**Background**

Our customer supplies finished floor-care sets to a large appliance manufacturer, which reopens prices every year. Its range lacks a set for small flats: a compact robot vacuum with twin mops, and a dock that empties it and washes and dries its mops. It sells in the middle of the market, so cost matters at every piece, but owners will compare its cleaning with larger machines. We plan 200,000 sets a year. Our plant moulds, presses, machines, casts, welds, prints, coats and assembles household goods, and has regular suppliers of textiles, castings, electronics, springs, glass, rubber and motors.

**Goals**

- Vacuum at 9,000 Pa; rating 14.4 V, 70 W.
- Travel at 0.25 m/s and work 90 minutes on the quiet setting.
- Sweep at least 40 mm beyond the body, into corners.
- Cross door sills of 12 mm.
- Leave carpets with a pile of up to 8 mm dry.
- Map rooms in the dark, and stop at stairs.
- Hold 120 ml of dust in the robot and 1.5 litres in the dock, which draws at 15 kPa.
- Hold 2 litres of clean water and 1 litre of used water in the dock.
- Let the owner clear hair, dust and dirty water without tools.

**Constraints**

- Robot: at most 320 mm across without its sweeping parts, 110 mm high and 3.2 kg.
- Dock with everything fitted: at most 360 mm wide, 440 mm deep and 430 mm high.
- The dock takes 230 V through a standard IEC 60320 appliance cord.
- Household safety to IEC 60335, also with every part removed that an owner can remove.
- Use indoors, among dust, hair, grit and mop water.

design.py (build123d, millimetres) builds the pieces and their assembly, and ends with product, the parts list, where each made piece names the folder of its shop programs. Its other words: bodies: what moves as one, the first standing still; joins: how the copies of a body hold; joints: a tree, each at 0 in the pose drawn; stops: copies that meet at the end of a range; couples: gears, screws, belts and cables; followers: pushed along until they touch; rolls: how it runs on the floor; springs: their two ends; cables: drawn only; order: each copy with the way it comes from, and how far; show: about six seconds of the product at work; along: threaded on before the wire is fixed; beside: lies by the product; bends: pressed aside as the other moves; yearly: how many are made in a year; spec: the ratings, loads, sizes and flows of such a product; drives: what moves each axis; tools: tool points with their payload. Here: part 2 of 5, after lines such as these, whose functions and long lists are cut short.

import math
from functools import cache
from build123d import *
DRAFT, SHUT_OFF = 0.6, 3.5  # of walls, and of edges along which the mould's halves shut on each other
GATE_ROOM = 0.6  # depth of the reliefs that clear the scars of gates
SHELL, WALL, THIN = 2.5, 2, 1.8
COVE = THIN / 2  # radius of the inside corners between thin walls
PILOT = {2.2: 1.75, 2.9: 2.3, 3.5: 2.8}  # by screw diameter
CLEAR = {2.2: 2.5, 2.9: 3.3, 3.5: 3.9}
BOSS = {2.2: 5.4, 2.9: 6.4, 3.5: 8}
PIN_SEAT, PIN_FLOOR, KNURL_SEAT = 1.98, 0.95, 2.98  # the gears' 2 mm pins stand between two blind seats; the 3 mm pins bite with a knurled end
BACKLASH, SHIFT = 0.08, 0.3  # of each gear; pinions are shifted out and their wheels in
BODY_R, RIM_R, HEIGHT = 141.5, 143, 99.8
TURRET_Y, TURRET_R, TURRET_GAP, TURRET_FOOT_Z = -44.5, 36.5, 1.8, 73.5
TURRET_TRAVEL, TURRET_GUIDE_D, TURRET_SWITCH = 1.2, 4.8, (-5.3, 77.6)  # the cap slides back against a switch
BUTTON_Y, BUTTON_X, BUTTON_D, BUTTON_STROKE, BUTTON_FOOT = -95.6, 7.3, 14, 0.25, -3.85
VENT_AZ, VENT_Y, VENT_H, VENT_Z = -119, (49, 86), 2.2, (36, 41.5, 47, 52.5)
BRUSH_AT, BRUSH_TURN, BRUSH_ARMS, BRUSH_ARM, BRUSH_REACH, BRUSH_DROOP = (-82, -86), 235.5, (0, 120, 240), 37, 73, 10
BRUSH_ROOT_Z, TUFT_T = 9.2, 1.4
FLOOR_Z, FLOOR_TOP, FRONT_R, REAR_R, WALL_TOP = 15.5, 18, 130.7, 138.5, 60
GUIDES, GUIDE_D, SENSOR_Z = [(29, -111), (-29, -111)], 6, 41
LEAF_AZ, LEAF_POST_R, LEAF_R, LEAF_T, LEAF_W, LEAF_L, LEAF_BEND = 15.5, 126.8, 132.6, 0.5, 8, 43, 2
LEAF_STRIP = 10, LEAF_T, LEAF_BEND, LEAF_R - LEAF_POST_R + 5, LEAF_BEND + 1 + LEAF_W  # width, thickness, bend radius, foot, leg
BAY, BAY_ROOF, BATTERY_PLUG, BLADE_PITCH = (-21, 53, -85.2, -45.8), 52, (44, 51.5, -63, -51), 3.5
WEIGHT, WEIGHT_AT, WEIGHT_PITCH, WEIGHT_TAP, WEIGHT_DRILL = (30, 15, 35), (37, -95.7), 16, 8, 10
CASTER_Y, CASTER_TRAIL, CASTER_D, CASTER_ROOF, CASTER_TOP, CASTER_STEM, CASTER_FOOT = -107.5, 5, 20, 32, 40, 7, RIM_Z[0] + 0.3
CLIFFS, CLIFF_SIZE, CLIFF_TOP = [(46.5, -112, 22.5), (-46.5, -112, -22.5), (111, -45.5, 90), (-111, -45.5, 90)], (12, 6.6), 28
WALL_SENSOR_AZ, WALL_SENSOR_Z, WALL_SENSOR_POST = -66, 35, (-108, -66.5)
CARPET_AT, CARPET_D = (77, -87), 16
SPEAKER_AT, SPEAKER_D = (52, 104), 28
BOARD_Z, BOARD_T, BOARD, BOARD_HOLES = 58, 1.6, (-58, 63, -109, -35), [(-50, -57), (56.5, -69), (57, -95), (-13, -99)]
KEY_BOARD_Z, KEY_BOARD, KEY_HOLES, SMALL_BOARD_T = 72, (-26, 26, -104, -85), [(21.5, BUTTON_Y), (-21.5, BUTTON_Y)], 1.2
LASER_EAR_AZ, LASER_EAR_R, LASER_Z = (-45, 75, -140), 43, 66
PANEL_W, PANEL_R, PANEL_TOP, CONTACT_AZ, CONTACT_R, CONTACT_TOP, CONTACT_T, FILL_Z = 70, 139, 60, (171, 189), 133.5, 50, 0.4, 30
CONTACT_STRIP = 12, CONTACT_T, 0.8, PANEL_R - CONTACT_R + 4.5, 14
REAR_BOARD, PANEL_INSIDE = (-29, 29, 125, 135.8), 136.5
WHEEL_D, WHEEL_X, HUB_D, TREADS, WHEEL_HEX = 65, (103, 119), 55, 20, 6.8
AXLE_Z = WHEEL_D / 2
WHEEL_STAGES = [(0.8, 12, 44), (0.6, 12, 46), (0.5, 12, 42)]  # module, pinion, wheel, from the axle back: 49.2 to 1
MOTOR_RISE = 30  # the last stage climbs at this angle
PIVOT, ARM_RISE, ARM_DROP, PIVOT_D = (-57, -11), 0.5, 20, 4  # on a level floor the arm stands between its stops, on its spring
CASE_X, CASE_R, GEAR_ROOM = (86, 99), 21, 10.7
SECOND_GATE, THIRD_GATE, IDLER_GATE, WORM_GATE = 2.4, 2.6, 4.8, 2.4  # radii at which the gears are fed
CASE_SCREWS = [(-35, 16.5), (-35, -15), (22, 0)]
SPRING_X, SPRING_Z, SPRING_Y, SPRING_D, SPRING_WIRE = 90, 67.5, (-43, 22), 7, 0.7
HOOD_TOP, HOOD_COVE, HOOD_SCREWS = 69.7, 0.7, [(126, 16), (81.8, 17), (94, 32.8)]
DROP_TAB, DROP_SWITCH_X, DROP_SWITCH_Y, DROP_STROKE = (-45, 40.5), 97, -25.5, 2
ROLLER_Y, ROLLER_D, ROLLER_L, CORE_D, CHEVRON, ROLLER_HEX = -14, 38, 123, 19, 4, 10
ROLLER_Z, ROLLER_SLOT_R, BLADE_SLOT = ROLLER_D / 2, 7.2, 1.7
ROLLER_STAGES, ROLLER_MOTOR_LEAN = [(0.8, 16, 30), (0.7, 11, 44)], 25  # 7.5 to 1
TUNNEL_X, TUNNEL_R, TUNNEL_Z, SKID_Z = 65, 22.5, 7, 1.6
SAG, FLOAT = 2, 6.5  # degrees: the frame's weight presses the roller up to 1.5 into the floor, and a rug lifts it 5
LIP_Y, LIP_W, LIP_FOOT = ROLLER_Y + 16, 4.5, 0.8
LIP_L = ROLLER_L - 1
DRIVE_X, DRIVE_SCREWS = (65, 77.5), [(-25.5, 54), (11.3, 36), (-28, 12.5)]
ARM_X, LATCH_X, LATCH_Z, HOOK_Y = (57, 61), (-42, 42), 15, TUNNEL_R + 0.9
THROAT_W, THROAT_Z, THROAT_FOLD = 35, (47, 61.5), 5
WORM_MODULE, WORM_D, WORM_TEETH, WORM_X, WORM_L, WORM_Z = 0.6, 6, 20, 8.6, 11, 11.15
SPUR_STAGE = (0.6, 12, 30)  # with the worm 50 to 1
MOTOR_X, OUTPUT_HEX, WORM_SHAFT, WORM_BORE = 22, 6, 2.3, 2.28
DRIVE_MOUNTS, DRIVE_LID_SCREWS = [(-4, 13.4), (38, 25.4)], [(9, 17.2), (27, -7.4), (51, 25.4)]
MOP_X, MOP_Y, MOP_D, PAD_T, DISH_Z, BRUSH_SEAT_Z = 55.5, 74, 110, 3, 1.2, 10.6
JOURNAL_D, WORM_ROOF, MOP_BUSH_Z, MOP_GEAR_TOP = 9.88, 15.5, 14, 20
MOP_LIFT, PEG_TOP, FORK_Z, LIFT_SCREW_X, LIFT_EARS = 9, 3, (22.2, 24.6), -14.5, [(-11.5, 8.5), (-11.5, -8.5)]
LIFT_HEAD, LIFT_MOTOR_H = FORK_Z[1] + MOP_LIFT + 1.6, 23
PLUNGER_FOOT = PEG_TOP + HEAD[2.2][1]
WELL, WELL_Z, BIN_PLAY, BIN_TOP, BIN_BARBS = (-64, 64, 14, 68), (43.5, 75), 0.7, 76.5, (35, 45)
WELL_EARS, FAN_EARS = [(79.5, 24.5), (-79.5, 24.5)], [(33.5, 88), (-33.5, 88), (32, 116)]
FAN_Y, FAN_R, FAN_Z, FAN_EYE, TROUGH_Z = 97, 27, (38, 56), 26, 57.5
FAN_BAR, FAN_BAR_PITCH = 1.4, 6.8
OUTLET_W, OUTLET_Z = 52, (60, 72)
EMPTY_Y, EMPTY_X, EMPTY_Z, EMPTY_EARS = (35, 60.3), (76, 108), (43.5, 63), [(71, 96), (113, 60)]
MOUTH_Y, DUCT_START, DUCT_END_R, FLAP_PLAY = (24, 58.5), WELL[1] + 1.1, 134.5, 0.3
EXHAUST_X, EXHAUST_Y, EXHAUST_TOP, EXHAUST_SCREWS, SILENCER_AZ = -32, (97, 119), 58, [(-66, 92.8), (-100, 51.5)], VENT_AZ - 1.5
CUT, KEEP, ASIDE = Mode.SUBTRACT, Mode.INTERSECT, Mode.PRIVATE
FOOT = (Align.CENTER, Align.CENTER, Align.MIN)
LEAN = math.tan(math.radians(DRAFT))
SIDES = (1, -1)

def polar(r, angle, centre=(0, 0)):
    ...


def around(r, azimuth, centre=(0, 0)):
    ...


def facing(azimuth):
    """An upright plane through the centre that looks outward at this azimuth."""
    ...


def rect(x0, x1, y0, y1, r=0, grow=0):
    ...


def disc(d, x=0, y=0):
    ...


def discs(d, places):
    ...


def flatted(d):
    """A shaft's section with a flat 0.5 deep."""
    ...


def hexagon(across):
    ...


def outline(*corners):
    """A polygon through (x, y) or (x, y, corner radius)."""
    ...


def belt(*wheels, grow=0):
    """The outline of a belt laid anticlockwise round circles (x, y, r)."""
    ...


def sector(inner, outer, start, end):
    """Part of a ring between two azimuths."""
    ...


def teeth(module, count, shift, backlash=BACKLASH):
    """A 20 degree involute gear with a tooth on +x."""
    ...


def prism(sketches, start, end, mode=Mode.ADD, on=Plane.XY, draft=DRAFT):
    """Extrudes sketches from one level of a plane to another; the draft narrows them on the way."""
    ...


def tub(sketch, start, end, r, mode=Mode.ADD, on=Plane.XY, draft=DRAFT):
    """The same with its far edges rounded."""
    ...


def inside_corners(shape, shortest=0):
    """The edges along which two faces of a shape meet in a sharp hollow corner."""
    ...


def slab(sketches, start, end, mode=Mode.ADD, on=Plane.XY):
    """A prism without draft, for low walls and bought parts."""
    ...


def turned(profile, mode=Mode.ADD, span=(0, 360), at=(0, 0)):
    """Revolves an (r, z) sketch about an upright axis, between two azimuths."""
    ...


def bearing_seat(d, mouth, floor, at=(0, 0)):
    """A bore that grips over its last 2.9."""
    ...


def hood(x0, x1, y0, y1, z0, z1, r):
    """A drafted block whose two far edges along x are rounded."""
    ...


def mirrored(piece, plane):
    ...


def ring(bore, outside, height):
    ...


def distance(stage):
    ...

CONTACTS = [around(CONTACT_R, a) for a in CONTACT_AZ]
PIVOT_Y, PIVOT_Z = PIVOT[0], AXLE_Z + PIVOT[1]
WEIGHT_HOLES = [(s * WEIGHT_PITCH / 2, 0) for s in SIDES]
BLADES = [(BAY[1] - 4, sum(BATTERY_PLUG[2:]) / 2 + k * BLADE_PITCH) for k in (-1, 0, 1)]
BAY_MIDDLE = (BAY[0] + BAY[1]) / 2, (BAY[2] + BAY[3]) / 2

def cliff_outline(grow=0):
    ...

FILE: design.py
def make_balance_weight():
    """Keeps the robot on its caster when the mops are lifted, with a full bin and reservoir too."""
    with BuildPart() as part:
        Box(*WEIGHT, align=FOOT)
        slab(discs(3, WEIGHT_HOLES), 0, WEIGHT_TAP, CUT)
        for at in WEIGHT_HOLES:
            turned(outline((0, WEIGHT_TAP), (1.25, WEIGHT_TAP), (1.25, WEIGHT_DRILL), (0, WEIGHT_DRILL + 0.75)), CUT, at=at)
    return part.part


def make_battery():
    """Four 18650 cells in a sleeve, with their protection board at one end."""
    with BuildPart() as part:
        with BuildSketch(Plane.YZ.offset(-35.5)):
            with GridLocations(18.6, 18.6, 2, 2):
                Circle(9.4)
            Rectangle(30, 30)
        extrude(amount=66)
        slab(rect(-17, 17, -17, 17, 4), 30.5, 35.5, on=Plane.YZ)
        slab([Pos(x - BAY_MIDDLE[0], y - BAY_MIDDLE[1]) * rect(-1.9, 1.9, -0.3, 0.3) for x, y in BLADES], 17, 11, CUT)  # sprung contacts
    return part.part


def make_battery_plug():
    """Snaps into the bay's roof; the pack slides onto its three blades."""
    x0, x1, y0, y1 = BATTERY_PLUG
    top = BAY_ROOF + WALL
    with BuildPart() as part:
        slab(rect(*BATTERY_PLUG, 1, -0.1), BAY_ROOF, top + 2)
        slab(rect(x0 - 1, x1 + 0.7, y0 - 1.2, y1 + 1.2, 1), BAY_ROOF, BAY_ROOF - 1.4)
        slab([outline((x + s * 0.3, top), (x - s * 0.4, top), (x + s * 0.3, top + 2)) for x, s in ((x0, 1), (x1, -1))], -y0 - 3, -y1 + 3, on=Plane.XZ)
        slab([Pos(*at) * rect(-1.5, 1.5, -0.3, 0.3) for at in BLADES], BAY_ROOF - 1.4, BAY_ROOF - 8)
    return part.part


def make_battery_pad():
    with BuildPart() as part:
        slab(rect(-28, 22, -16, 16, 3), 0, 2.5)
    return part.part


def make_caster_fork():
    """Its drum stands above the bumper's foot; below that, two sloping cheeks lift the wheel onto a sill."""
    foot, top, toe, cheek = CASTER_FOOT, CASTER_ROOF - 0.6, 3, (6.4, 8.8)
    with BuildPart() as part:
        prism(disc(35), foot, top)
        fillet(part.edges().group_by(Axis.Z)[-1], 3)
        with BuildSketch(mode=ASIDE) as pockets:
            Circle(15.8)
            add([rect(s * cheek[0], s * cheek[1], -20, 20) for s in SIDES], mode=CUT)
        prism(pockets.sketch, foot, top - 2.4, CUT)
        runner = slab(outline((-15, foot), (CASTER_TRAIL - 5, toe, 3), (CASTER_TRAIL + 4, toe, 3), (15, foot)), -10, 10, ASIDE, Plane.YZ)
        add([runner & prism(rect(s * cheek[0], s * cheek[1], -16, 16), foot, 0, ASIDE) for s in SIDES])
        slab(disc(CASTER_STEM + 4), top, CASTER_ROOF)
        prism(disc(CASTER_STEM + 0.05), CASTER_ROOF, CASTER_TOP + 0.3)
        prism(disc(PILOT[2.9]), CASTER_TOP + 0.3, top - 1, CUT)
        slab(disc(KNURL_SEAT, CASTER_TRAIL, CASTER_D / 2), -9.5, 10, CUT, Plane.YZ)
    return part.part


def make_caster_wheel():
    r, half = CASTER_D / 2, 6
    with BuildSketch() as barrel:
        with BuildLine():
            ThreePointArc((r - 1.3, -half), (r, 0), (r - 1.3, half))
            Polyline((r - 1.3, half), (r - 3, half), (r - 3.2, 1), (3.6, 1), (3.4, half + 0.1), (1.68, half + 0.1), (1.6, 0), (1.68, -half - 0.1), (3.4, -half - 0.1), (3.6, -1), (r - 3.2, -1), (r - 3, -half), (r - 1.3, -half))
        make_face()
    with BuildPart() as part:
        turned(barrel.sketch)
    return part.part


def angle_strip(width, t, r, foot, leg):
    """A strip that lies on z = 0 along -y to the foot's end and turns down into a leg, whose outer face is y = 0."""
    return slab(outline((-foot, 0), (-t, 0, r), (-t, -leg), (0, -leg), (0, t, r + t), (-foot, t)), -width / 2, width / 2, ASIDE, Plane.YZ)


def make_left_leaf():
    """Bumper spring: a foot for the post, and a blade along -x whose tip presses on the bumper."""
    leg = LEAF_STRIP[-1]
    with BuildPart() as part:
        add(angle_strip(*LEAF_STRIP))
        slab(rect(-LEAF_L, 0, -leg, LEAF_W - leg, 1), 0, LEAF_T, on=Plane.XZ)
        slab(disc(CLEAR[2.9], 0, LEAF_POST_R - LEAF_R), 0, LEAF_T, CUT)
    return part.part


def make_right_leaf():
    return mirrored(make_left_leaf(), Plane.YZ)


def make_charge_contact():
    with BuildPart() as part:
        add(angle_strip(*CONTACT_STRIP))
        slab(disc(CLEAR[2.9], 0, CONTACT_R - PANEL_R), 0, CONTACT_T, CUT)
    return part.part


def make_cliff_sensor():
    with BuildPart() as part:
        prism(cliff_outline(-0.1), 0, FLOOR_Z - CLIFF_TOP)
        slab(cliff_outline(1), 0, 1.5)
        slab(rect(-3.5, 3.5, -2, 2), 1.5, 5)  # socket
        slab(rect(-0.5, 0.5, -5, 5), FLOOR_Z - CLIFF_TOP, FLOOR_Z - CLIFF_TOP + 3, CUT)  # parts sender from receiver
    return part.part


def make_carpet_sensor():
    with BuildPart() as part:
        prism(disc(CARPET_D), 0, FLOOR_Z - CLIFF_TOP)
        slab(disc(CARPET_D + 2), 0, 1.5)
        slab(rect(-3, 3, -2, 2), 1.5, 5)
    return part.part


def make_front_sensor():
    """Line laser and camera behind the front window."""
    with BuildPart() as part:
        slab(rect(-23, 23, -126, -113, 2), SENSOR_Z, SENSOR_Z + 26)
        slab([belt((x, y, 3.4), (x * 0.65, y - 7, 4.5)) for x, y in GUIDES], SENSOR_Z, SENSOR_Z + 2)
        slab(discs(CLEAR[2.9], GUIDES), SENSOR_Z, SENSOR_Z + 2, CUT)
        slab([disc(9, 0, SENSOR_Z + 19), disc(6, 0, SENSOR_Z + 6), disc(5, 14, SENSOR_Z + 13), disc(5, -14, SENSOR_Z + 13)], 126, 124.5, CUT, Plane.XZ)
    return part.part


def make_wall_sensor():
    with BuildPart() as part:
        slab(Rot(0, 0, WALL_SENSOR_AZ) * rect(-10, 10, -131, -123, 1), WALL_SENSOR_Z, WALL_SENSOR_Z + 17)
        slab(belt((*WALL_SENSOR_POST, 3.2), (*around(125, WALL_SENSOR_AZ + 3), 2.4)), WALL_SENSOR_Z, WALL_SENSOR_Z + 2)
        slab(disc(CLEAR[2.9], *WALL_SENSOR_POST), WALL_SENSOR_Z, WALL_SENSOR_Z + 2, CUT)
        slab([disc(5, s * 5, WALL_SENSOR_Z + 9) for s in SIDES], 131, 130, CUT, facing(WALL_SENSOR_AZ))
    return part.part


def make_speaker():
    with BuildPart() as part:
        turned(outline((0, 1.2), (12.5, 0.6), (12.5, 0), (SPEAKER_D / 2, 0), (SPEAKER_D / 2, 2.4), (7.5, 3), (7.5, 5), (0, 5)))
    return part.part


def make_laser_base():
    """The scanner's base with its stator, power coil and three arms."""
    with BuildPart() as part:
        slab(disc(56), LASER_Z, 79)
        slab([belt((*around(LASER_EAR_R, a), 3.6), (*around(24, a), 6)) for a in LASER_EAR_AZ], TURRET_FOOT_Z - 2, TURRET_FOOT_Z)
        slab(discs(CLEAR[2.9], [around(LASER_EAR_R, a) for a in LASER_EAR_AZ]), TURRET_FOOT_Z - 2, TURRET_FOOT_Z, CUT)
        slab(disc(40.2), 79, 70, CUT)
        slab(disc(10), 70, 79)
        slab(rect(-34, -26, -5, 5), LASER_Z, LASER_Z + 5)  # socket
    return part.part


def make_laser_head():
    with BuildPart() as part:
        turned(outline((5.05, 70.1), (20, 70.1), (20, 79.4), (31.5, 79.4), (31.5, 96.5, 1.5), (0, 96.5), (0, 79.1), (5.05, 79.1)))
        slab([disc(7, -11, 90.2), disc(5, 11, 90.2)], 33, 24, CUT, facing(-50))  # receiver and laser
    return part.part


def board(size, thickness, holes, hole_d, corner=2):
    with BuildPart() as part:
        slab(rect(*size, corner), 0, thickness)
        slab(discs(hole_d, holes), 0, thickness, CUT)
    return part.part


def make_main_board():
    return board(BOARD, BOARD_T, BOARD_HOLES, 3.2, 6)


def make_key_board():
    return board(KEY_BOARD, SMALL_BOARD_T, KEY_HOLES, 2.7)


def make_rear_board():
    return board(REAR_BOARD, SMALL_BOARD_T, CONTACTS, 3.2)


def make_light_gate():
    with BuildPart() as part:
        slab(rect(-6.5, 6.5, -3, 3), 0, 9)
        slab(rect(-2.5, 2.5, -3, 3), 2.4, 9, CUT)
    return part.part


def make_key_switch():
    with BuildPart() as part:
        slab(rect(-3, 3, -3, 3), 0, 3.2)
        slab(disc(3.6), 3.2, 1.5 - BUTTON_STROKE, CUT)
    return part.part


def make_key_plunger():
    with BuildPart() as part:
        slab(disc(3.5), 1.5, 5)
    return part.part


# ---- Wheel module. Its pieces lie in (u, v, x): z is the distance from the robot's middle.
THIRD = (-distance(WHEEL_STAGES[0]), 0)
SECOND = (THIRD[0] - distance(WHEEL_STAGES[1]), 0)
MOTOR = polar(distance(WHEEL_STAGES[2]), 180 - MOTOR_RISE, SECOND)
MOTOR_SCREWS = [polar(8, s * 90 - MOTOR_RISE, MOTOR) for s in SIDES]
GEAR_X = CASE_X[0] + WALL + 0.15  # where the gears' hubs begin


def swung(u, v, drop):
    """Where a point of the arm lies, as (y, z), when the wheel has dropped by this angle."""
    u, v = u - PIVOT[0], v - PIVOT[1]
    return polar(math.hypot(u, v), math.degrees(math.atan2(v, u)) - drop, (PIVOT_Y, PIVOT_Z))


HOOD_ROOF = swung(0, 0, -ARM_RISE)[1] + CASE_R
DROP_SWITCH_Z, DROP_PLUNGER_Z = HOOD_ROOF + THIN, 10.6


def case_outline():
    return belt((*CASE_SCREWS[2], 4), (0, 0, CASE_R), (*MOTOR, 13), (*PIVOT, 5.5), (0, 0, CASE_R))


def spring_lever():
    return outline((SPRING_Y[0] - 12, 18.5), (SPRING_Y[0], 18.5), (SPRING_Y[0], DROP_TAB[1] + 2.5, 1), (SPRING_Y[0] - 7, DROP_TAB[1] + 2.5, 2))


def lever_land():
    """The steel that reaches from the case's open side to its lever."""
    return prism(offset(spring_lever(), 1, mode=ASIDE), CASE_X[1], SPRING_X + 1.5, ASIDE, draft=SHUT_OFF)


def gate_pocket(d, at, face, way=-1):
    """Takes the scar of the gate of a piece that lies on this face."""
    slab(disc(d, *at), face, face + way * GATE_ROOM, CUT)


def gate_track(at, r, face, way=-1):
    """A ring groove in a gear's thrust face, over which the scar of its gate runs free."""
    turned(rect(r - 0.8, r + 0.8, face, face + way * GATE_ROOM), CUT, at=at)


def make_left_gear_case():
    x0, x1 = CASE_X
    eye = SPRING_Y[0] - 3.5, SPRING_Z - AXLE_Z
    with BuildPart() as part:
        prism(case_outline(), x1, x0)
        # the lever for the spring; it ends the wheel's drop, and its tab presses the drop switch over the last 2.6 degrees
        slab(spring_lever(), SPRING_X - 1.5, SPRING_X + 1.5)
        prism(disc(3.9, *DROP_TAB), SPRING_X + 1.5, x1)
        slab(disc(2.5, *eye), SPRING_X - 1.5, SPRING_X + 1.5, CUT)
        with BuildSketch(mode=ASIDE) as room:
            add(belt((0, 0, CASE_R), (*MOTOR, 13), (*PIVOT, 5.5), grow=-THIN))
            add(discs(BOSS[2.2], CASE_SCREWS) + [disc(10.4, *PIVOT)], mode=CUT)
        prism(room.sketch, x1, x0 + WALL, CUT)
        prism(disc(PIVOT_D + 0.4, *PIVOT), x1, x0, CUT)
        prism(discs(PILOT[2.2], CASE_SCREWS), x1, x0 + WALL, CUT)
        prism(disc(10), x0 + WALL, x0 + 4.5)
        slab(disc(6.95), x0 + 4.5, x0 + 0.5, CUT)
        slab([disc(5), disc(8.1, *MOTOR)] + discs(2.8, MOTOR_SCREWS), x0, x0 + WALL, CUT)
        slab(discs(PIN_SEAT, [THIRD, SECOND]), x0 + PIN_FLOOR, x0 + WALL, CUT)
        gate_track(THIRD, THIRD_GATE, x0 + WALL)
    return part.part


def make_right_gear_case():
    return mirrored(make_left_gear_case(), Plane.XY)


def pin_caps(places, face, tip):
    """Blind seats in a cover for the free ends of gear pins."""
    slab(discs(5, places), face, tip + 1.2)
    slab(discs(2.05, places), face, tip + 0.2, CUT)

def make_left_gear_cover():
    x = CASE_X[1]
    with BuildPart() as part:
        slab(case_outline(), x, x + WALL)
        prism(disc(20), x + WALL, x + 6.2)
        bearing_seat(15.95, x, x + 5)
        slab([disc(13), disc(PIVOT_D + 0.2, *PIVOT)] + discs(CLEAR[2.2], CASE_SCREWS), x, x + 6.2, CUT)
        pin_caps([THIRD, SECOND], x, CASE_X[0] + PIN_FLOOR + 14)
        gate_track(SECOND, SECOND_GATE, x, 1)
        prism(disc(3.6, *MOTOR), x, GEAR_X + 5.8)  # keeps the pinion on its shaft
    return part.part


def make_right_gear_cover():
    return mirrored(make_left_gear_cover(), Plane.XY)


def gear_wheel(stage, z0, z1, hub):
    """The wheel of a stage, dished from z0 to leave a web at z1."""
    module, _, count = stage
    slab(teeth(module, count, -SHIFT), z0, z1)
    turned(rect(hub / 2, module * (count / 2 - 1.55) - 1.5, *sorted((z0, z1 - math.copysign(THIN, z1 - z0)))), CUT)


def gear_pinion(stage, z0, z1):
    slab(teeth(stage[0], stage[1], SHIFT), z0, z1)


def pin_bore(z0, z1):
    prism(disc(2.3), z0, z1, CUT, draft=0.5)


def make_wheel_pinion():
    with BuildPart() as part:
        gear_pinion(WHEEL_STAGES[2], 0.2, 5.2)
        slab(flatted(1.96), 0, 6, CUT)
    return part.part


def make_second_gear():
    with BuildPart() as part:
        gear_wheel(WHEEL_STAGES[2], 0.4, 4.6, 5)
        gear_pinion(WHEEL_STAGES[1], 4.6, GEAR_ROOM)
        slab(disc(5), 0, 0.4)
        pin_bore(0, GEAR_ROOM)
    return part.part


def make_third_gear():
    with BuildPart() as part:
        gear_wheel(WHEEL_STAGES[1], GEAR_ROOM - 0.4, 5.6, 5)
        gear_pinion(WHEEL_STAGES[0], 0, 5.6)
        slab(disc(5), GEAR_ROOM - 0.4, GEAR_ROOM)
        pin_bore(GEAR_ROOM, 0)
    return part.part


def make_axle_gear():
    """Last gear and axle in one: a stub for the bush, a seat for the ball bearing, a hexagon for the wheel."""
    with BuildPart() as part:
        gear_wheel(WHEEL_STAGES[0], 0.3, 5.1, 0)
        slab(disc(3.92), -1.4, 3.3)
        slab(disc(6), 2.5, 3.3)
        prism(disc(10), 5.1, GEAR_ROOM + 0.15)
        slab(disc(8.03), GEAR_ROOM, GEAR_ROOM + 3.1)
        prism(disc(8.03), GEAR_ROOM + 3.1, GEAR_ROOM + 6.6)
        prism(hexagon(WHEEL_HEX), GEAR_ROOM + 6.6, 113 - GEAR_X)
        prism(disc(PILOT[2.9] + 0.1), 113 - GEAR_X, 5.5, CUT)
    return part.part


def make_wheel_hub():
    width, r = WHEEL_X[1] - WHEEL_X[0], HUB_D / 2
    with BuildPart() as part:
        turned(outline((r - SHELL, 0), (r, 0), (r - 0.2, width - 0.5), (r - 3.5, width - 0.5), (8, width - 2), (3.3, width - 2), (3.2, 12), (1.65, 12), (1.65, 10),
                       (0, 10), (0, 2.6), (5.6, 2.6), (5.8, width - 4.5), (8, width - 4.5), (r - 2.7, width - 3)))
        prism(hexagon(WHEEL_HEX + 0.1), 2.6, 10, CUT)
        prism([Rot(0, 0, a) * rect(5.2, r - 1, -0.7, 0.7) for a in range(0, 360, 60)], width - 2.5, 7)
        add([Rot(0, 0, a) * prism(rect(r - 1, r + 1.5, -1.2, 1.2), 0, width - 3, ASIDE) for a in range(0, 360, 36)])  # keys for the tyre
    return part.part


def make_tyre():
    width, r = WHEEL_X[1] - WHEEL_X[0], WHEEL_D / 2
    with BuildPart() as part:
        for end, turn in ((0, 0), (width - 0.5, 180 / TREADS)):
            with BuildSketch(mode=ASIDE) as tread:
                Circle(r)
                with PolarLocations(r, TREADS, turn + 90 / TREADS + 180 / TREADS):
                    Rectangle(3.6, 3, mode=CUT)
            prism(tread.sketch, width / 2, end)
        prism(disc(HUB_D), 0, width, CUT, draft=math.degrees(math.atan(0.2 / (width - 0.5))))
        add([Rot(0, 0, a) * prism(rect(HUB_D / 2 - 1, HUB_D / 2 + 1.5, -1.2, 1.2), 0, width - 3, ASIDE) for a in range(0, 360, 36)], mode=CUT)
    return part.part


def hood_front():
    """The roof's front edge, which the spring lever meets when the wheel has dropped."""
    ahead, high, drop = SPRING_Y[0] - PIVOT_Y, HOOD_ROOF + THIN - PIVOT_Z, math.radians(ARM_DROP)
    return PIVOT_Y + ahead / math.cos(drop) + high * math.tan(drop)


def hood_room():
    room = prism(rect(85.3, 103.5, -34, 28.2), FLOOR_TOP, HOOD_ROOF, ASIDE)
    return room.fillet(HOOD_COVE, [e for e in room.edges() if e.center().X < 100 and e.center().Y > -30 and e.center().Z > FLOOR_TOP + 1])


def hood_mouth():
    """The steel that stands out of the hood's open front."""
    return prism(rect(83.5, 105.4, -42, 0), FLOOR_TOP, HOOD_ROOF, ASIDE, draft=SHUT_OFF) & slab(rect(0, 150, -50, hood_front()), FLOOR_TOP, HOOD_ROOF, ASIDE)


def spring_eye():
    return disc(2.5, SPRING_Y[1] + 3.5, SPRING_Z)


def make_left_wheel_hood():
    roof, top = HOOD_ROOF, HOOD_ROOF + THIN
    switch = DROP_SWITCH_X - 3, DROP_SWITCH_X + 3, DROP_SWITCH_Y - 0.1, DROP_SWITCH_Y + 6.6
    with BuildPart() as arch:
        add(hood(101.3, 121.2, -34.7, 34.7, FLOOR_TOP, HOOD_TOP - THIN, 28.2))
        fillet([e for e in arch.edges() - arch.edges().filter_by(Axis.X) if e.center().Z > FLOOR_TOP + 1], HOOD_COVE)
    with BuildPart() as part:
        add(hood(99.8, 123, -36.5, 36.5, FLOOR_TOP, HOOD_TOP, 30))
        prism(rect(83.4, 104, hood_front() - (top - FLOOR_TOP) * LEAN, 30), FLOOR_TOP, top)
        fillet(inside_corners(part.part), HOOD_COVE)
        prism(discs(BOSS[2.9], HOOD_SCREWS), FLOOR_TOP, FLOOR_TOP + 9)
        prism(discs(PILOT[2.9], HOOD_SCREWS), FLOOR_TOP, FLOOR_TOP + 9, CUT)
        slab(rect(*switch, grow=1.2), top, top + 0.8)  # curb round the drop switch
        prism(rect(SPRING_X - 1.6, SPRING_X + 1.6, SPRING_Y[1] - 0.1, SPRING_Y[1] + 7), roof + 1, SPRING_Z + 4)
        add([arch.part, hood_room(), hood_mouth()], mode=CUT)
        slab(rect(80, 100, -40, hood_front()), FLOOR_TOP, top, CUT)
        slab(rect(*switch), top + 0.8, top, CUT)
        slab(spring_eye(), SPRING_X - 2, SPRING_X + 2, CUT, Plane.YZ)
    return part.part


def make_right_wheel_hood():
    return mirrored(make_left_wheel_hood(), Plane.YZ)


def make_wheel_spring():
    return ring(SPRING_D - 2 * SPRING_WIRE, SPRING_D, SPRING_Y[1] - SPRING_Y[0])


def make_drop_switch():
    """A microswitch that stands on end, with its face on y = 0 and its terminals behind."""
    with BuildPart() as part:
        slab(rect(-2.9, 2.9, 0, 6.5), 0, 12.8)
        slab(disc(1.7, 0, DROP_PLUNGER_Z), 0, -4, CUT, Plane.XZ)
        slab([rect(-0.6, 0.6, 6.15 + z, 6.65 + z) for z in (-5.08, 0, 5.08)], -6.5, -9.5, on=Plane.XZ)
    return part.part


def switch_plunger(out):
    with BuildPart() as part:
        slab(disc(1.6, 0, DROP_PLUNGER_Z), out, -1.8, on=Plane.XZ)
    return part.part


def make_drop_plunger():
    return switch_plunger(DROP_SWITCH_Y + DROP_STROKE - swung(*DROP_TAB, ARM_DROP)[0] - 1.9)


def make_turret_plunger():
    y, z = TURRET_SWITCH
    return switch_plunger(y - TURRET_Y - TURRET_R - (HEIGHT - z + 0.8) * LEAN)


# ---- Roller unit. Its gear case lies in (y, z, x).
ROLLER = (ROLLER_Y, ROLLER_Z)
IDLER = (ROLLER_Y, ROLLER_Z + distance(ROLLER_STAGES[0]))
ROLLER_MOTOR = polar(distance(ROLLER_STAGES[1]), 90 - ROLLER_MOTOR_LEAN, IDLER)
ROLLER_MOTOR_SCREWS = [polar(8, s * 90 + 90 - ROLLER_MOTOR_LEAN, ROLLER_MOTOR) for s in SIDES]
CAP_X = -ROLLER_L / 2 - 0.5


def arch(half, x, z0):
    return hood(-x, x, ROLLER_Y - half, ROLLER_Y + half, z0, ROLLER_Z + half - 0.2, half - 0.6)


def cap_notch():
    return prism(rect(-TUNNEL_X - 4, -TUNNEL_X + 4, ROLLER_Y - 11.9, ROLLER_Y + 11.9), TUNNEL_Z, ROLLER_Z + 11.5, ASIDE)


def drive_side():
    """All that lies beyond the inner face of the gear case's flange."""
    return prism(rect(TUNNEL_X - 3.2, 120, -42, 30), TUNNEL_Z, 75, ASIDE)


def frame_eye():
    return disc(3.15, PIVOT_Y, PIVOT_Z)


def frame_ports():
    return [disc(21.7, *ROLLER)] + discs(CLEAR[2.2], DRIVE_SCREWS[:2])


def height_that_meets(level, y, lift):
    turn = math.radians(lift)
    return PIVOT_Z + (level - PIVOT_Z - (y - PIVOT_Y) * math.sin(turn)) / math.cos(turn)


def make_roller_frame():
    back, top = ROLLER_Y + TUNNEL_R, THROAT_Z[1] + 3.5
    riser = lambda grow: prism(rect(-THROAT_W / 2 - 1.5, THROAT_W / 2 + 1.5, ROLLER_Y + 7, back - THIN, 2, grow), TUNNEL_Z, top - THIN + grow, ASIDE)
    with BuildPart() as part:
        add([arch(TUNNEL_R, TUNNEL_X, TUNNEL_Z), riser(THIN)])
        prism([rect(x - 6, x + 6, ROLLER_Y - TUNNEL_R - 0.8, back + 0.8) for x in LATCH_X], TUNNEL_Z, LATCH_Z)  # catches for the guard
        # flange for the gear case
        flange = outline((-29, 30), (back - 3, 30), (back + 5.8, 33), (back + 5.8, 39), (back, 41), (-14, 41), (-21.5, 48), (-21.5, 57.5, 2), (-29, 57.5, 2))
        add((slab(flange, TUNNEL_X - 4, TUNNEL_X, ASIDE, Plane.YZ) & drive_side()) - slab(disc(29, *ROLLER_MOTOR), 0, 90, ASIDE, Plane.YZ))
        for s in SIDES:
            arm = outline((PIVOT_Y - 3.4, PIVOT_Z - 3, 2.5), *[(y, height_that_meets(FLOOR_TOP, y, -SAG)) for y in (-45, -35)], (-34, PIVOT_Z + 4), (-44, PIVOT_Z + 1.6), (-49, PIVOT_Z + 1.6), (-55, PIVOT_Z + 3.4), (PIVOT_Y - 3.4, PIVOT_Z + 3.4, 2.5))
            add(slab(arm, s * ARM_X[0], s * ARM_X[1], ASIDE, Plane.YZ) & prism(rect(s * ARM_X[0], s * ARM_X[1], -70, -20), FLOOR_TOP, 30, ASIDE))
            slab(frame_eye(), s * 50, s * 70, CUT, Plane.YZ)
        slab(rect(-TUNNEL_X, 1 - TUNNEL_X, ROLLER_Y - 13.6, ROLLER_Y + 13.6), TUNNEL_Z, ROLLER_Z + 11.5)  # a square rim round the cap's notch
        add([arch(TUNNEL_R - THIN, TUNNEL_X - THIN, TUNNEL_Z), riser(0), cap_notch()], mode=CUT)
        slab(throat(), -back + 3, -back - 1, CUT, Plane.XZ)
        slab(frame_ports(), TUNNEL_X - 3.5, TUNNEL_X + 1, CUT, Plane.YZ)
    return part.part


def guard_stop_height(y):
    """How high a rib at y stands that meets the chassis when the frame has floated up."""
    return height_that_meets(FLOOR_Z, y, FLOAT)


def barb_windows():
    """The steel that reaches through the guard, under its barbs."""
    windows = [rect(x - 4.7, x + 4.7, ROLLER_Y + s * (HOOK_Y + 0.8), ROLLER_Y + s * (HOOK_Y - 1.8)) for x in LATCH_X for s in SIDES]
    return prism(windows, TUNNEL_Z - THIN, LATCH_Z + 0.5, ASIDE, draft=SHUT_OFF)


def make_roller_guard():
    low = TUNNEL_Z - THIN
    with BuildPart() as part:
        slab(rect(-72, TUNNEL_X - 0.5, ROLLER_Y - 26, ROLLER_Y + 30.5, 3), low, TUNNEL_Z)
        slab(rect(-ROLLER_L / 2 - 0.5, ROLLER_L / 2 + 0.5, ROLLER_Y - 15.5, ROLLER_Y + 15.5, 3), low, TUNNEL_Z, CUT)
        add(barb_windows(), mode=CUT)
        slab([rect(x - 3.9, x + 3.9, ROLLER_Y + s * (HOOK_Y + 0.1), ROLLER_Y + s * (HOOK_Y + 1)) for x in LATCH_X for s in SIDES], low, TUNNEL_Z)  # roots of the hooks
        slab([rect(x - 6, x + 6, ROLLER_Y + 28, ROLLER_Y + 30) for x in (-32, 32)], TUNNEL_Z, guard_stop_height(ROLLER_Y + 30))
        skid = outline((ROLLER_Y - 24, low), (ROLLER_Y - 12, SKID_Z), (ROLLER_Y + 12, SKID_Z), (ROLLER_Y + 27, low))  # stiffens each narrow end, and rides up over sills
        for s in SIDES:
            add(slab(skid, 0, s * TUNNEL_X, ASIDE, Plane.YZ) & prism(rect(s * (ROLLER_L / 2 + 0.5), s * (TUNNEL_X - 0.5), -50, 20), low, 0, ASIDE, draft=2))
        slab(rect(CAP_X - 6, CAP_X - 2, ROLLER_Y - 6, ROLLER_Y + 6), TUNNEL_Z, ROLLER_Z - 11.5)  # seat and keeper for the end cap
        prism(rect(CAP_X - 8.8, CAP_X - 7.1, ROLLER_Y - 6, ROLLER_Y + 6), TUNNEL_Z, ROLLER_Z - 4)
        beside = LATCH_X[1] + 6.2  # lugs beside the catches locate it lengthwise
        slab([rect(e * beside, e * (beside + THIN), ROLLER_Y + s * (TUNNEL_R + 0.1), ROLLER_Y + s * (TUNNEL_R + 2.3)) for e in SIDES for s in SIDES], TUNNEL_Z, TUNNEL_Z + 2.8)
        for x in LATCH_X:
            for s in SIDES:
                hook = [(0.1, TUNNEL_Z), (1.4, TUNNEL_Z), (1.1, LATCH_Z + 2.7), (0.3, LATCH_Z + 2.7), (-0.6, LATCH_Z + 0.9), (-0.6, LATCH_Z + 0.5), (0, LATCH_Z - 0.1)]  # lets go at 11 N
                profile = outline(*[(ROLLER_Y + s * (HOOK_Y + out), z) for out, z in hook])
                add(slab(profile, x - 4, x + 4, ASIDE, Plane.YZ) & prism(rect(x - 3.9, x + 3.9, -50, 20), TUNNEL_Z, LATCH_Z + 3, ASIDE))
        slab(rect(-ROLLER_L / 2 + 0.4, ROLLER_L / 2 - 0.4, LIP_Y - 1, LIP_Y + LIP_W + 0.1), low, low + 0.4, CUT)  # seat of the floor lip
    return part.part


def lip_corners():
    top = TUNNEL_Z - THIN + 0.4
    return (LIP_Y, top), (LIP_Y, 0), (LIP_Y + LIP_FOOT, 0), (LIP_Y + 1.4, top - 1), (LIP_Y + LIP_W, top - 1), (LIP_Y + LIP_W, top)


def make_floor_lip():
    """Wipes the floor behind the roller, shuts that side of the mouth and turns grit up into the throat."""
    with BuildPart() as part:
        slab(outline(*lip_corners()), -LIP_L / 2, LIP_L / 2, on=Plane.YZ)
    return part.part


def chevron(length, thickness):
    return outline(*[(x, y + s * thickness / 2) for s in SIDES for x, y in ((-length / 2, -CHEVRON), (0, CHEVRON), (length / 2, -CHEVRON))[::s]])


def make_roller_core():
    half = ROLLER_L / 2
    with BuildPart() as part:
        slab(disc(CORE_D), -half, half, on=Plane.YZ)
        prism(disc(12), -half, -1, CUT, Plane.YZ)
        slab(disc(12.95), -half, 5.5 - half, CUT, Plane.YZ)
        prism(hexagon(ROLLER_HEX + 0.3), half, half - 8, CUT, Plane.YZ)
        prism(disc(ROLLER_HEX), half - 8, 1, CUT, Plane.YZ)
        add([Rot(a, 0, 0) * slab(chevron(ROLLER_L - 7, BLADE_SLOT), ROLLER_SLOT_R, 12, ASIDE) for a in range(0, 360, 90)], mode=CUT)
    return part.part


def make_roller_blade():
    """One V-shaped row; the bristle strips have the same outline."""
    with BuildPart() as part:
        slab(chevron(ROLLER_L - 7, BLADE_SLOT - 0.06), ROLLER_SLOT_R, ROLLER_D / 2 + 1)
        slab(disc(ROLLER_D), -ROLLER_L, ROLLER_L, KEEP, Plane.YZ)
    return part.part


def make_roller_cap():
    """Stands in the frame's end wall; its stub carries the bearing and its collar keeps hair out."""
    with BuildPart() as part:
        prism(rect(-11.5, 11.5, -11.5, 11.5, 2), 0.1, -7)
        prism(rect(-9.7, 9.7, -9.7, 9.7, 1), -7, -1.7, CUT)
        slab(disc(22.6), 0.1, 2.5)
        slab(disc(CORE_D + 1), 0.1, 2.5, CUT)
        slab(disc(6), 0.1, 1)
        slab(disc(4.03), 1, 6)
    return part.part


def drive_outline(grow=0):
    return belt((*ROLLER, 13.3), (*IDLER, 16.6), (*ROLLER_MOTOR, 11), (*IDLER, 16.6), grow=grow)


def drive_flange():
    y, z = DRIVE_SCREWS[1]
    return [drive_outline(1.7), rect(y - 9, y, z - 1.2, z + 1.2)] + discs(BOSS[2.2] + 0.6, DRIVE_SCREWS)


def make_roller_case():
    x0, x1 = DRIVE_X
    with BuildPart() as part:
        prism(drive_flange(), x1, x0)
        prism(drive_outline(), x1, x0 + WALL, CUT)
        slab(disc(21.5, *ROLLER), x0, x0 - 3)
        bearing_seat(17.95, x0 + WALL, x0 - 2, ROLLER)
        slab([disc(15.5, *ROLLER), disc(10.1, *ROLLER_MOTOR)] + discs(2.8, ROLLER_MOTOR_SCREWS), x0 - 3, x0 + WALL, CUT)
        slab(disc(PIN_SEAT, *IDLER), x0 + PIN_FLOOR, x0 + WALL, CUT)
        gate_track(IDLER, IDLER_GATE, x0 + WALL)
        prism(discs(PILOT[2.2] + 0.15, DRIVE_SCREWS), x1, x0, CUT)
    return part.part


def make_roller_case_cover():
    x = DRIVE_X[1]
    with BuildPart() as part:
        slab(drive_flange(), x, x + THIN)
        slab([disc(3.8, *ROLLER)] + discs(CLEAR[2.2], DRIVE_SCREWS), x, x + THIN, CUT)
        pin_caps([IDLER], x, DRIVE_X[0] + PIN_FLOOR + 14)
    return part.part


def make_roller_pinion():
    with BuildPart() as part:
        gear_pinion(ROLLER_STAGES[1], 0, 5.6)
        slab(flatted(2.26), 0, 6, CUT)
    return part.part


def make_roller_idler():
    with BuildPart() as part:
        gear_wheel(ROLLER_STAGES[1], 9.8, 5.6, 5)
        gear_pinion(ROLLER_STAGES[0], 0, 5.6)
        slab(disc(5), 9.8, 10.2)
        turned(rect(2.5, 4, 0, 3), CUT)
        pin_bore(10.2, 0)
    return part.part


def make_roller_gear():
    """z = 0 is the face of its ball bearing."""
    with BuildPart() as part:
        gear_wheel(ROLLER_STAGES[0], 5.2, 0.5, 0)
        slab(disc(13.6), 0.5, 0)
        slab(disc(12.03), 0, -4.6)
        prism(hexagon(ROLLER_HEX), -4.6, -10)
        prism(disc(7), -10, 0, CUT)
        prism(disc(3.6), 2, 12.2)
    return part.part


# ---- Worm drive
PINION_X = distance(SPUR_STAGE)
WORM_Y = WORM_D / 2 + WORM_MODULE * WORM_TEETH / 2
WORM_LEAD = math.pi * WORM_MODULE
WORM_GAP = WORM_LEAD / 2 + 0.14  # the groove's width on the pitch line
WORM_DEPTH = 2.25 * WORM_MODULE


def worm_gear_room(grow=0):
    return belt((0, 0, 10.4), (17.5, -4.7, 2.5), (17.5, 10.7, 2.5), (8, 10.7, 2.5), grow=grow)


def worm_motor_room(grow=0):
    return rect(MOTOR_X, MOTOR_X + 30.9, WORM_Y - 12.15, WORM_Y + 12.15, 0.5, grow)


def terminal_notch():
    return slab(rect(WORM_Y - 9.5, WORM_Y + 9.5, WORM_Z - 4.2, WORM_Z + 4.2, 3), MOTOR_X + 30, MOTOR_X + 70, ASIDE, Plane.YZ)


def worm_half(gear_end, motor_end):
    """Case or cover from the parting through the motor's axis out to these two inner faces."""
    wall = math.copysign(WALL, gear_end - WORM_Z)
    prism(worm_gear_room(WALL), WORM_Z, gear_end + wall)
    prism(worm_motor_room(WALL), WORM_Z, motor_end + wall)
    prism(worm_gear_room(), WORM_Z, gear_end, CUT)
    prism(worm_motor_room(), WORM_Z, motor_end, CUT)
    slab(disc(8.1, WORM_Y, WORM_Z), MOTOR_X - 3, MOTOR_X + 1, CUT, Plane.YZ)
    add(terminal_notch(), mode=CUT)


def make_worm_case():
    with BuildPart() as part:
        prism(discs(BOSS[2.9], DRIVE_MOUNTS) + discs(BOSS[2.2], DRIVE_LID_SCREWS), WORM_Z, 0)
        worm_half(WALL, WALL)
        prism(discs(PILOT[2.9], DRIVE_MOUNTS), 0, WORM_Z - 1.5, CUT)
        prism(discs(PILOT[2.2], DRIVE_LID_SCREWS), WORM_Z, 2, CUT)
        prism(disc(17), 0, -4)
        turned(outline((0, -4), (7, -4), (7, -2), (5.4, -2), (5.4, -1), (6.48, -1), (6.48, WALL), (0, WALL)), CUT)
        slab(disc(5, PINION_X, 0), WALL, 2.9)
        slab(disc(PIN_SEAT, PINION_X, 0), 1, 2.9, CUT)
        gate_track((PINION_X, 0), WORM_GATE, 2.9)
    return part.part


def worm_lid():
    """What the covers of the side brush and of the mops share."""
    top = 2 * WORM_Z - WALL
    slab(discs(BOSS[2.2], DRIVE_LID_SCREWS), WORM_Z, WORM_Z + WALL)
    worm_half(WORM_ROOF, top)
    slab(discs(CLEAR[2.2], DRIVE_LID_SCREWS), WORM_Z, WORM_Z + WALL, CUT)
    slab(disc(5, PINION_X, 0), WORM_ROOF, 13.7)
    slab(disc(2.05, PINION_X, 0), 13.7, WORM_ROOF, CUT)
    slab(rect(MOTOR_X + 6, MOTOR_X + 24, WORM_Y - 7, WORM_Y + 7, 3), top, top + WALL, CUT)  # cools the motor


def make_worm_cover():
    with BuildPart() as part:
        worm_lid()
        prism(disc(10), WORM_ROOF, WORM_ROOF - 4)
        bearing_seat(6.95, WORM_ROOF - 4, WORM_ROOF)
        gate_pocket(3, (0, 0), WORM_ROOF, 1)
    return part.part


def make_mop_cover():
    """The mop's gear passes through it; it carries the lift."""
    top = WORM_ROOF + WALL
    with BuildPart() as part:
        worm_lid()
        prism(disc(16.6), top, MOP_BUSH_Z + 5.5)
        slab(disc(16.6), WORM_ROOF, MOP_BUSH_Z)
        bearing_seat(12.96, MOP_BUSH_Z, MOP_BUSH_Z + 4)
        slab(disc(10.6), MOP_BUSH_Z, MOP_BUSH_Z + 5.5, CUT)
        prism(discs(BOSS[2.2], LIFT_EARS), WORM_Z, top)
        prism(discs(PILOT[2.2], LIFT_EARS), top, WORM_Z, CUT)
    return part.part


def make_worm():
    """One start, right-handed; its groove crosses +x at z = 0."""
    outer, slope = WORM_D / 2 + WORM_MODULE, math.tan(math.radians(20))
    half = lambda r: WORM_GAP / 2 + (r - WORM_D / 2) * slope
    groove = outline(*[(r, s * half(r)) for s in SIDES for r in (outer - WORM_DEPTH, outer + 0.1)[::s]])
    with BuildPart() as part:
        slab(disc(2 * outer), 0, WORM_L)
        turn = sweep(Plane.XZ * groove.faces()[0], Edge.make_helix(WORM_LEAD, WORM_LEAD, WORM_D / 2), is_frenet=True, mode=ASIDE)
        for k in range(-1, 7):
            add(Pos(0, 0, k * WORM_LEAD) * turn, mode=CUT)
        slab(disc(WORM_BORE), 0, WORM_L, CUT)
    return part.part


def make_worm_wheel():
    with BuildPart() as part:
        gear_pinion(SPUR_STAGE, 3, 8.7)
        slab(teeth(WORM_MODULE, WORM_TEETH, 0), 8.7, 13.5)
        turned(rect(2.4, 3.8, 10.5, 13.5), CUT)
        pin_bore(13.5, 3)
    return part.part


def lower_journal():
    slab(disc(JOURNAL_D), 3.1, 0.2)
    prism(disc(JOURNAL_D), 0.2, -5.5, draft=0.5)


def make_output_gear():
    """Runs in two bushes; a hexagon socket and a screw take the side brush."""
    with BuildPart() as part:
        gear_wheel(SPUR_STAGE, 7.8, 3.1, 7)
        lower_journal()
        prism(disc(7), 7.8, 11.35)
        slab(disc(3.92), 11.35, 15.2)
        prism(hexagon(OUTPUT_HEX + 0.25), -5.5, 2, CUT)
        prism(disc(PILOT[2.2]), 2, 10, CUT)
    return part.part


def make_mop_gear():
    """Runs in two bushes; the mop plate's peg and the plunger slide in its hexagon."""
    with BuildPart() as part:
        slab(teeth(SPUR_STAGE[0], SPUR_STAGE[2], -SHIFT), 7.8, 3.1)
        lower_journal()
        prism(disc(11), 7.8, MOP_BUSH_Z - 0.15)
        slab(disc(JOURNAL_D), MOP_BUSH_Z - 0.15, MOP_BUSH_Z + 2.8)
        prism(disc(JOURNAL_D), MOP_BUSH_Z + 2.8, MOP_GEAR_TOP)
        for end in (-5.5, MOP_GEAR_TOP):
            prism(hexagon(OUTPUT_HEX + 0.35), end, sum((-5.5, MOP_GEAR_TOP)) / 2, CUT, draft=0.5)
    return part.part


def plunger_cores():
    """The magnet's seat, and the hollow above it."""
    return [slab(disc(4.06), 0, PLUNGER_FOOT + 3, ASIDE), prism(disc(3), 45, PLUNGER_FOOT + 4.5, ASIDE, draft=0.5)]


def make_mop_plunger():
    """Turns with the gear. Its magnet holds the mop plate, and the lift's fork lies between its two collars."""
    foot, (low, high) = PLUNGER_FOOT, FORK_Z
    with BuildPart() as part:
        slab(hexagon(OUTPUT_HEX - 0.1), foot, low - 1.7)
        turned(outline((0, low - 1.7), (5.2, low - 1.7), (5.2, low - 0.2), (2.6, low - 0.2), (2.6, high), (5.2, high), (5.2, high + 1.5), (0, high + 1.5)))
        add(plunger_cores(), mode=CUT)
    return part.part


def make_lift_slide():
    """A gearmotor on top of a frame, with its lead screw and guide rod."""
    foot, x, head = WORM_ROOF + WALL, LIFT_SCREW_X, LIFT_HEAD
    with BuildPart() as part:
        slab([belt(*[(*ear, 2.6) for ear in LIFT_EARS]), rect(x - 5.5, x + 5, -5, 5)], foot, foot + 2)
        slab(discs(CLEAR[2.2], LIFT_EARS), foot, foot + 2, CUT)
        slab([rect(x - 5.5, x - 4.5, -5, 5), disc(3, x, 0), disc(1.5, x, 3.4)], foot + 2, head)
        slab(rect(x - 5.5, x + 5, -5.8, 5.8, 1), head, head + 8)
        slab(disc(12, x, 0) & rect(x - 5, x + 5, -6, 6), head + 8, head + LIFT_MOTOR_H)
    return part.part


def make_lift_carriage():
    x, (low, high) = LIFT_SCREW_X, FORK_Z
    with BuildPart() as part:
        slab(rect(x - 4.4, x + 4.5, -5, 5), low - 2.4, high + 1.2)
        slab(rect(x, 3, -5, 5, 1), low, high)
        slab([disc(3.1, x, 0), disc(1.6, x, 3.4), belt((0, 0, 2.9), (6, 0, 2.9))], low - 3, high + 2, CUT)
    return part.part


def make_mop_plate():
    """Its dished middle passes round the gear's seal when it is lifted."""
    top, r, peg_top = PAD_T + WALL, MOP_D / 2 - 2, FLOOR_TOP + PEG_TOP
    with BuildPart() as part:
        turned(outline((0, DISH_Z), (10.3, DISH_Z), (10.7, PAD_T), (r, PAD_T), (r - 0.2, top + 0.5), (r - 2.2, top + 0.5), (r - 2.6, top), (9.2, top), (8.8, PAD_T), (0, PAD_T)))
        prism(hexagon(OUTPUT_HEX + 0.1), PAD_T, peg_top, draft=0.5)
        prism(disc(3), DISH_Z, peg_top - 8, CUT)
        prism(disc(PILOT[2.2]), peg_top, peg_top - 8, CUT)
        slab([sector(23, 31, a + 7, a + 38) for a in range(0, 360, 45)], PAD_T, top, CUT)  # the water drips through
    return part.part


def make_mop_pad():
    return ring(22, MOP_D, PAD_T)


def brush_arm_plane(turn):
    """x runs out and down along one arm."""
    return Plane(Rot(0, 0, turn) * Pos(0, 0, BRUSH_ROOT_Z) * Rot(0, BRUSH_DROOP, 0))


def make_brush_tuft(bend=BRUSH_DROOP):
    """Straight as moulded in, its tip would lie 4 below the floor; the floor bends its last 24 flat."""
    knee = (BRUSH_ROOT_Z - TUFT_T / 2) / math.sin(math.radians(BRUSH_DROOP))
    spine = (0, 0), (knee, 0), polar(30, bend, (knee, 0))
    with BuildPart() as part:
        slab(outline((BRUSH_ARM - 12, -1.3), (BRUSH_ARM + 14, -1.5), (BRUSH_REACH, -3.2), (BRUSH_REACH, 3.2), (BRUSH_ARM + 14, 1.5), (BRUSH_ARM - 12, 1.3)), -1, 6)
        slab(outline(*[(x, z + s * TUFT_T / 2) for s in SIDES for x, z in spine[::s]]), -5, 5, KEEP, Plane.XZ)
        slab([outline((BRUSH_REACH - 16, y / 2), (BRUSH_REACH + 1, y - 0.25), (BRUSH_REACH + 1, y + 0.25)) for y in (-1.7, 0, 1.7)], -1, 6, CUT)
    return part.part


def make_side_brush():
    with BuildPart() as part:
        turned(outline((0, 7), (10, 7), (9.7, 12.3, 2.5), (0, 12.3)))
        for turn in BRUSH_ARMS:
            slab(outline((8, -3.6), (BRUSH_ARM, -2.5), (BRUSH_ARM, 2.5), (8, 3.6)), -1.5, 1.5, on=brush_arm_plane(turn))
            add(brush_arm_plane(turn).location * make_brush_tuft(), mode=CUT)
        prism(disc(13), 7, BRUSH_SEAT_Z, CUT)
        prism(hexagon(OUTPUT_HEX + 0.1), 12.3, FLOOR_TOP + 2)
        prism(disc(CLEAR[2.2] + 0.1), BRUSH_SEAT_Z, FLOOR_TOP + 2, CUT)
    return part.part


# ---- Air path: throat, bin, filter, fan, silencer; and the water path
BIN_GROW = -THIN - BIN_PLAY
BIN_FLOOR = WELL_Z[0] + THIN
FILTER_Y, BIN_GATE = WELL[3] + BIN_GROW - 7, (0, WELL[2] + 16)


def throat(grow=0):
    return rect(-THROAT_W / 2, THROAT_W / 2, *THROAT_Z, 3, grow)


def emptying_mouth(grow=0):
    return rect(*MOUTH_Y, BIN_FLOOR + 0.5, EMPTY_Z[1] - 1, 3, grow)


def emptying_port():
    """The bin's side of it, as large as its inlet."""
    return emptying_mouth(-1.6)


def bin_outlet():
    return rect(-OUTLET_W / 2, OUTLET_W / 2, *OUTLET_Z, 2)


def bin_wall(z):
    """How far the bin's outside lies inside the well's outline at this height."""
    return -BIN_GROW + (BIN_TOP - z) * LEAN


def trough(grow=0):
    r = OUTLET_W / 2 + 1 + grow
    return outline((-r, WELL[3] - 6), (r, WELL[3] - 6), (r, FAN_Y + r, r - 1), (-r, FAN_Y + r, r - 1))


def ears(places, roots):
    return [belt((*place, 3.8), (*root, 5)) for place, root in zip(places, roots)]


def fan_ears():
    return ears(FAN_EARS, [(x * 0.7, FAN_Y + (y - FAN_Y) * 0.7) for x, y in FAN_EARS])

def make_bin_well():
    low, top = WELL_Z
    bars = [Pos(k * FAN_BAR_PITCH, FAN_Y) * rect(-FAN_BAR / 2, FAN_BAR / 2, -FAN_EYE, FAN_EYE) for k in (-1, 0, 1)]  # keep fingers from the impeller while the bin is out
    with BuildPart() as part:
        prism(rect(*WELL, 6), top, low)
        prism(trough(THIN), top, TROUGH_Z)
        slab(fan_ears() + ears(WELL_EARS, [(x * 0.75, y) for x, y in WELL_EARS]), top, top - WALL)
        tub(rect(*WELL, 6, grow=-THIN), top, BIN_FLOOR, BIN_PLAY, CUT)
        gate_pocket(10, BIN_GATE, BIN_FLOOR)
        tub(trough(), top, TROUGH_Z + THIN, COVE, CUT)
        slab(disc(FAN_EYE, 0, FAN_Y) - bars, TROUGH_Z, TROUGH_Z + THIN, CUT)
        slab(discs(CLEAR[2.9], WELL_EARS + FAN_EARS), top, top - WALL, CUT)
        slab(throat(), -WELL[2] + 1, -WELL[2] - 3, CUT, Plane.XZ)
        slab(emptying_mouth(), WELL[1] - 3, WELL[1] + 1, CUT, Plane.YZ)
    return part.part


def make_fan_cover():
    top = WELL_Z[1]
    with BuildPart() as part:
        slab([trough(THIN)] + fan_ears(), top, top + THIN)
        slab(rect(-50, 50, 0, WELL[3] - THIN), top, top + THIN, CUT)
        slab(discs(CLEAR[2.9], FAN_EARS), top, top + THIN, CUT)
        slab(trough(-0.25) & rect(-50, 50, WELL[3] + 4, 150), top, top - 2)  # lip
        slab(trough(-1.45), top, top - 2, CUT)
    return part.part


def bellows_body(inset=0):
    """The outside of the throat's bellows, or what lies this far inside it."""
    frame, well = ROLLER_Y + TUNNEL_R - 0.2, WELL[2]
    middle, collar, fold, shift = (frame + well) / 2, -0.03 - inset, THROAT_FOLD - inset, 0.7 * inset
    rows = (frame - 2.2, collar), (frame + shift, collar), (middle - 0.8 + shift, fold), (middle + 0.8 - shift, fold), (well - shift, collar), (well + 2, collar)
    with BuildPart() as part:
        loft([Plane.XZ.offset(-y) * throat(grow).faces()[0] for y, grow in rows], ruled=True)
    return part.part


def make_throat_bellows():
    """Its one fold lets the roller frame float. One collar sits in the frame, the other in the well."""
    with BuildPart() as part:
        add(bellows_body())
        add(bellows_body(0.8), mode=CUT)
    return part.part


def bin_windows(side):
    """For the cover's barbs."""
    return [rect(s * BIN_BARBS[side] - 4.3, s * BIN_BARBS[side] + 4.3, BIN_TOP - 2.7, BIN_TOP - 1.3) for s in SIDES]


def make_bin():
    """Holds 140 ml ahead of its filter."""
    wall, back, rail = 1.5, WELL[3] + BIN_GROW, FILTER_Y - 4.05
    with BuildPart() as part:
        prism(rect(*WELL, 6, grow=BIN_GROW), BIN_TOP, BIN_FLOOR)
        tub(rect(*WELL, 6, grow=BIN_GROW - wall), BIN_TOP, BIN_FLOOR + wall, wall / 2, CUT)
        prism([rect(s * 29.1, s * 30.7, rail - 1.2, back - 1) for s in SIDES] + [rect(s * 26, s * 30.7, rail - 1.6, rail) for s in SIDES], BIN_FLOOR + 1, BIN_TOP - 4)  # the filter's rails
        slab([throat(-1.2)] + bin_windows(0), -WELL[2], -WELL[2] - 6, CUT, Plane.XZ)
        slab([bin_outlet()] + bin_windows(1), -back + 3, -back - 1, CUT, Plane.XZ)
        slab(emptying_port(), WELL[1] - 6, WELL[1], CUT, Plane.YZ)
    return part.part


def make_bin_cover():
    lip = BIN_GROW - 1.62
    with BuildPart() as part:
        slab(rect(*WELL, 6, grow=BIN_GROW), BIN_TOP, BIN_TOP + 1.5)
        slab(rect(*WELL, 6, grow=lip), BIN_TOP, BIN_TOP - 2.6)
        slab(rect(*WELL, 6, grow=lip - 1.2), BIN_TOP, BIN_TOP - 2.6, CUT)
        for x, y, out in ((BIN_BARBS[0], WELL[2] - lip, -0.6), (BIN_BARBS[1], WELL[3] + lip, 0.6)):  # barbs, ramped both ways
            for s in SIDES:
                slab(outline((y, BIN_TOP - 2.6), (y + out, BIN_TOP - 1.9), (y, BIN_TOP - 1.25)), s * x - 4, s * x + 4, on=Plane.YZ)
        prism(rect(-20, 20, FILTER_Y - 5.4, FILTER_Y - 4), BIN_TOP, BIN_TOP - 5.5)  # presses the filter on its seal
        for s in SIDES:  # finger wells
            prism(rect(s * 10, s * 28, 26, 46, 5), BIN_TOP, BIN_TOP - 7)
            prism(rect(s * 10, s * 28, 26, 46, 5, -1.4), BIN_TOP + 1.5, BIN_TOP - 5.6, CUT)
    return part.part


def make_filter():
    with BuildPart() as part:
        slab(rect(-29, 29, -4, 4), 0, 27)
        slab([outline((x - 1.6, s * 4), (x + 1.6, s * 4), (x, -s * 3)) for s in SIDES for x in range(-23 + s - 1, 24, 4)], 3, 24, CUT)
    return part.part


def sheet(width, height, thickness, border=0):
    with BuildPart() as part:
        slab(rect(-width / 2, width / 2, 0, height, 2), 0, thickness)
        if border:
            slab(rect(-width / 2, width / 2, 0, height, 2, -border), 0, thickness, CUT)
    return part.part


def make_inlet_flap():
    return sheet(THROAT_W + 1, 20, 0.5)


def make_emptying_flap():
    return sheet(MOUTH_Y[1] - MOUTH_Y[0] - 1.2, 18.5, 0.5)


def make_flap_plate():
    """Stiffens the emptying flap, so that the blower cannot draw it into the bin. It lies in the port, with play all round"""
    port = emptying_port().bounding_box().size
    return sheet(port.X - 2 * FLAP_PLAY, port.Y - 2 * FLAP_PLAY, 1)


def make_flap_gasket():
    """Runs round the emptying flap; below it the bin stands on the well's floor."""
    half = (MOUTH_Y[1] - MOUTH_Y[0]) / 2
    with BuildPart() as part:
        slab(outline((-half - 3, 0), (-half, 0), (-half, 20, 1), (half, 20, 1), (half, 0), (half + 3, 0), (half + 3, 23, 2), (-half - 3, 23, 2)), 0, 1)
    return part.part


def make_duct_gasket():
    return sheet(MOUTH_Y[1] - MOUTH_Y[0] + 5, EMPTY_Z[1] - EMPTY_Z[0] + 1.5, 2, 2.4)


def make_filter_gasket():
    return sheet(OUTLET_W + 8, OUTLET_Z[1] - OUTLET_Z[0] + 8, 1, 4)


def make_inlet_gasket():
    return sheet(THROAT_W + 6, 18, 1, 3)


def make_filter_seal():
    return sheet(58, 27, 2, 3)


def make_fan_gasket():
    return ring(FAN_EYE, FAN_EYE + 14, 2)


def make_blower():
    """Volute with its inlet on top and the brushless motor below."""
    low, top = FAN_Z
    y0, y1 = EXHAUST_Y[0] - FAN_Y + THIN, EXHAUST_Y[1] - FAN_Y - THIN
    with BuildPart() as part:
        slab([disc(2 * FAN_R), rect(EXHAUST_X + 0.5, 0, y0 - 1.5, y1 + 1.5)], low, top)
        slab(disc(30), FLOOR_TOP + 3, low)
        slab([disc(2 * FAN_R - 3), rect(EXHAUST_X, 0, y0, y1)], low + 1.5, top - 1.5, CUT)
        slab(disc(FAN_EYE - 2), top, top - 2, CUT)
        slab(disc(3.05), low + 2, FLOOR_TOP + 6, CUT)
    return part.part


def make_impeller():
    low, top = FAN_Z
    with BuildPart() as part:
        slab(disc(3), FLOOR_TOP + 6.1, low + 8)
        slab(disc(44), low + 3, low + 4.2)
        slab([Rot(0, 0, a) * outline((8, 0), (15, 5), (17, 13), (16.2, 13), (14.2, 5.5), (8, 1)) for a in range(0, 360, 40)], low + 4.2, top - 4)
        slab(disc(44) - disc(FAN_EYE - 2), top - 4, top - 3)
    return part.part


def make_fan_boot():
    with BuildPart() as part:
        turned(outline((9, 0), (17.65, 0), (17.7, 10), (14.25, 10), (14.25, 3), (9, 3)))
    return part.part


def silencer_outline():
    return outline((EXHAUST_X, EXHAUST_Y[0]), (EXHAUST_X, EXHAUST_Y[1]), (-64, 117.5, 30), (*around(136, VENT_AZ - 11), 4), (*around(136, VENT_AZ + 8), 3), (-104, 49, 4), (-70, 95, 14))


def silencer_inlet():
    return rect(EXHAUST_Y[0] + 3, EXHAUST_Y[1] - 3, FAN_Z[0] + 1.5, FAN_Z[1] - 1.5, 2)
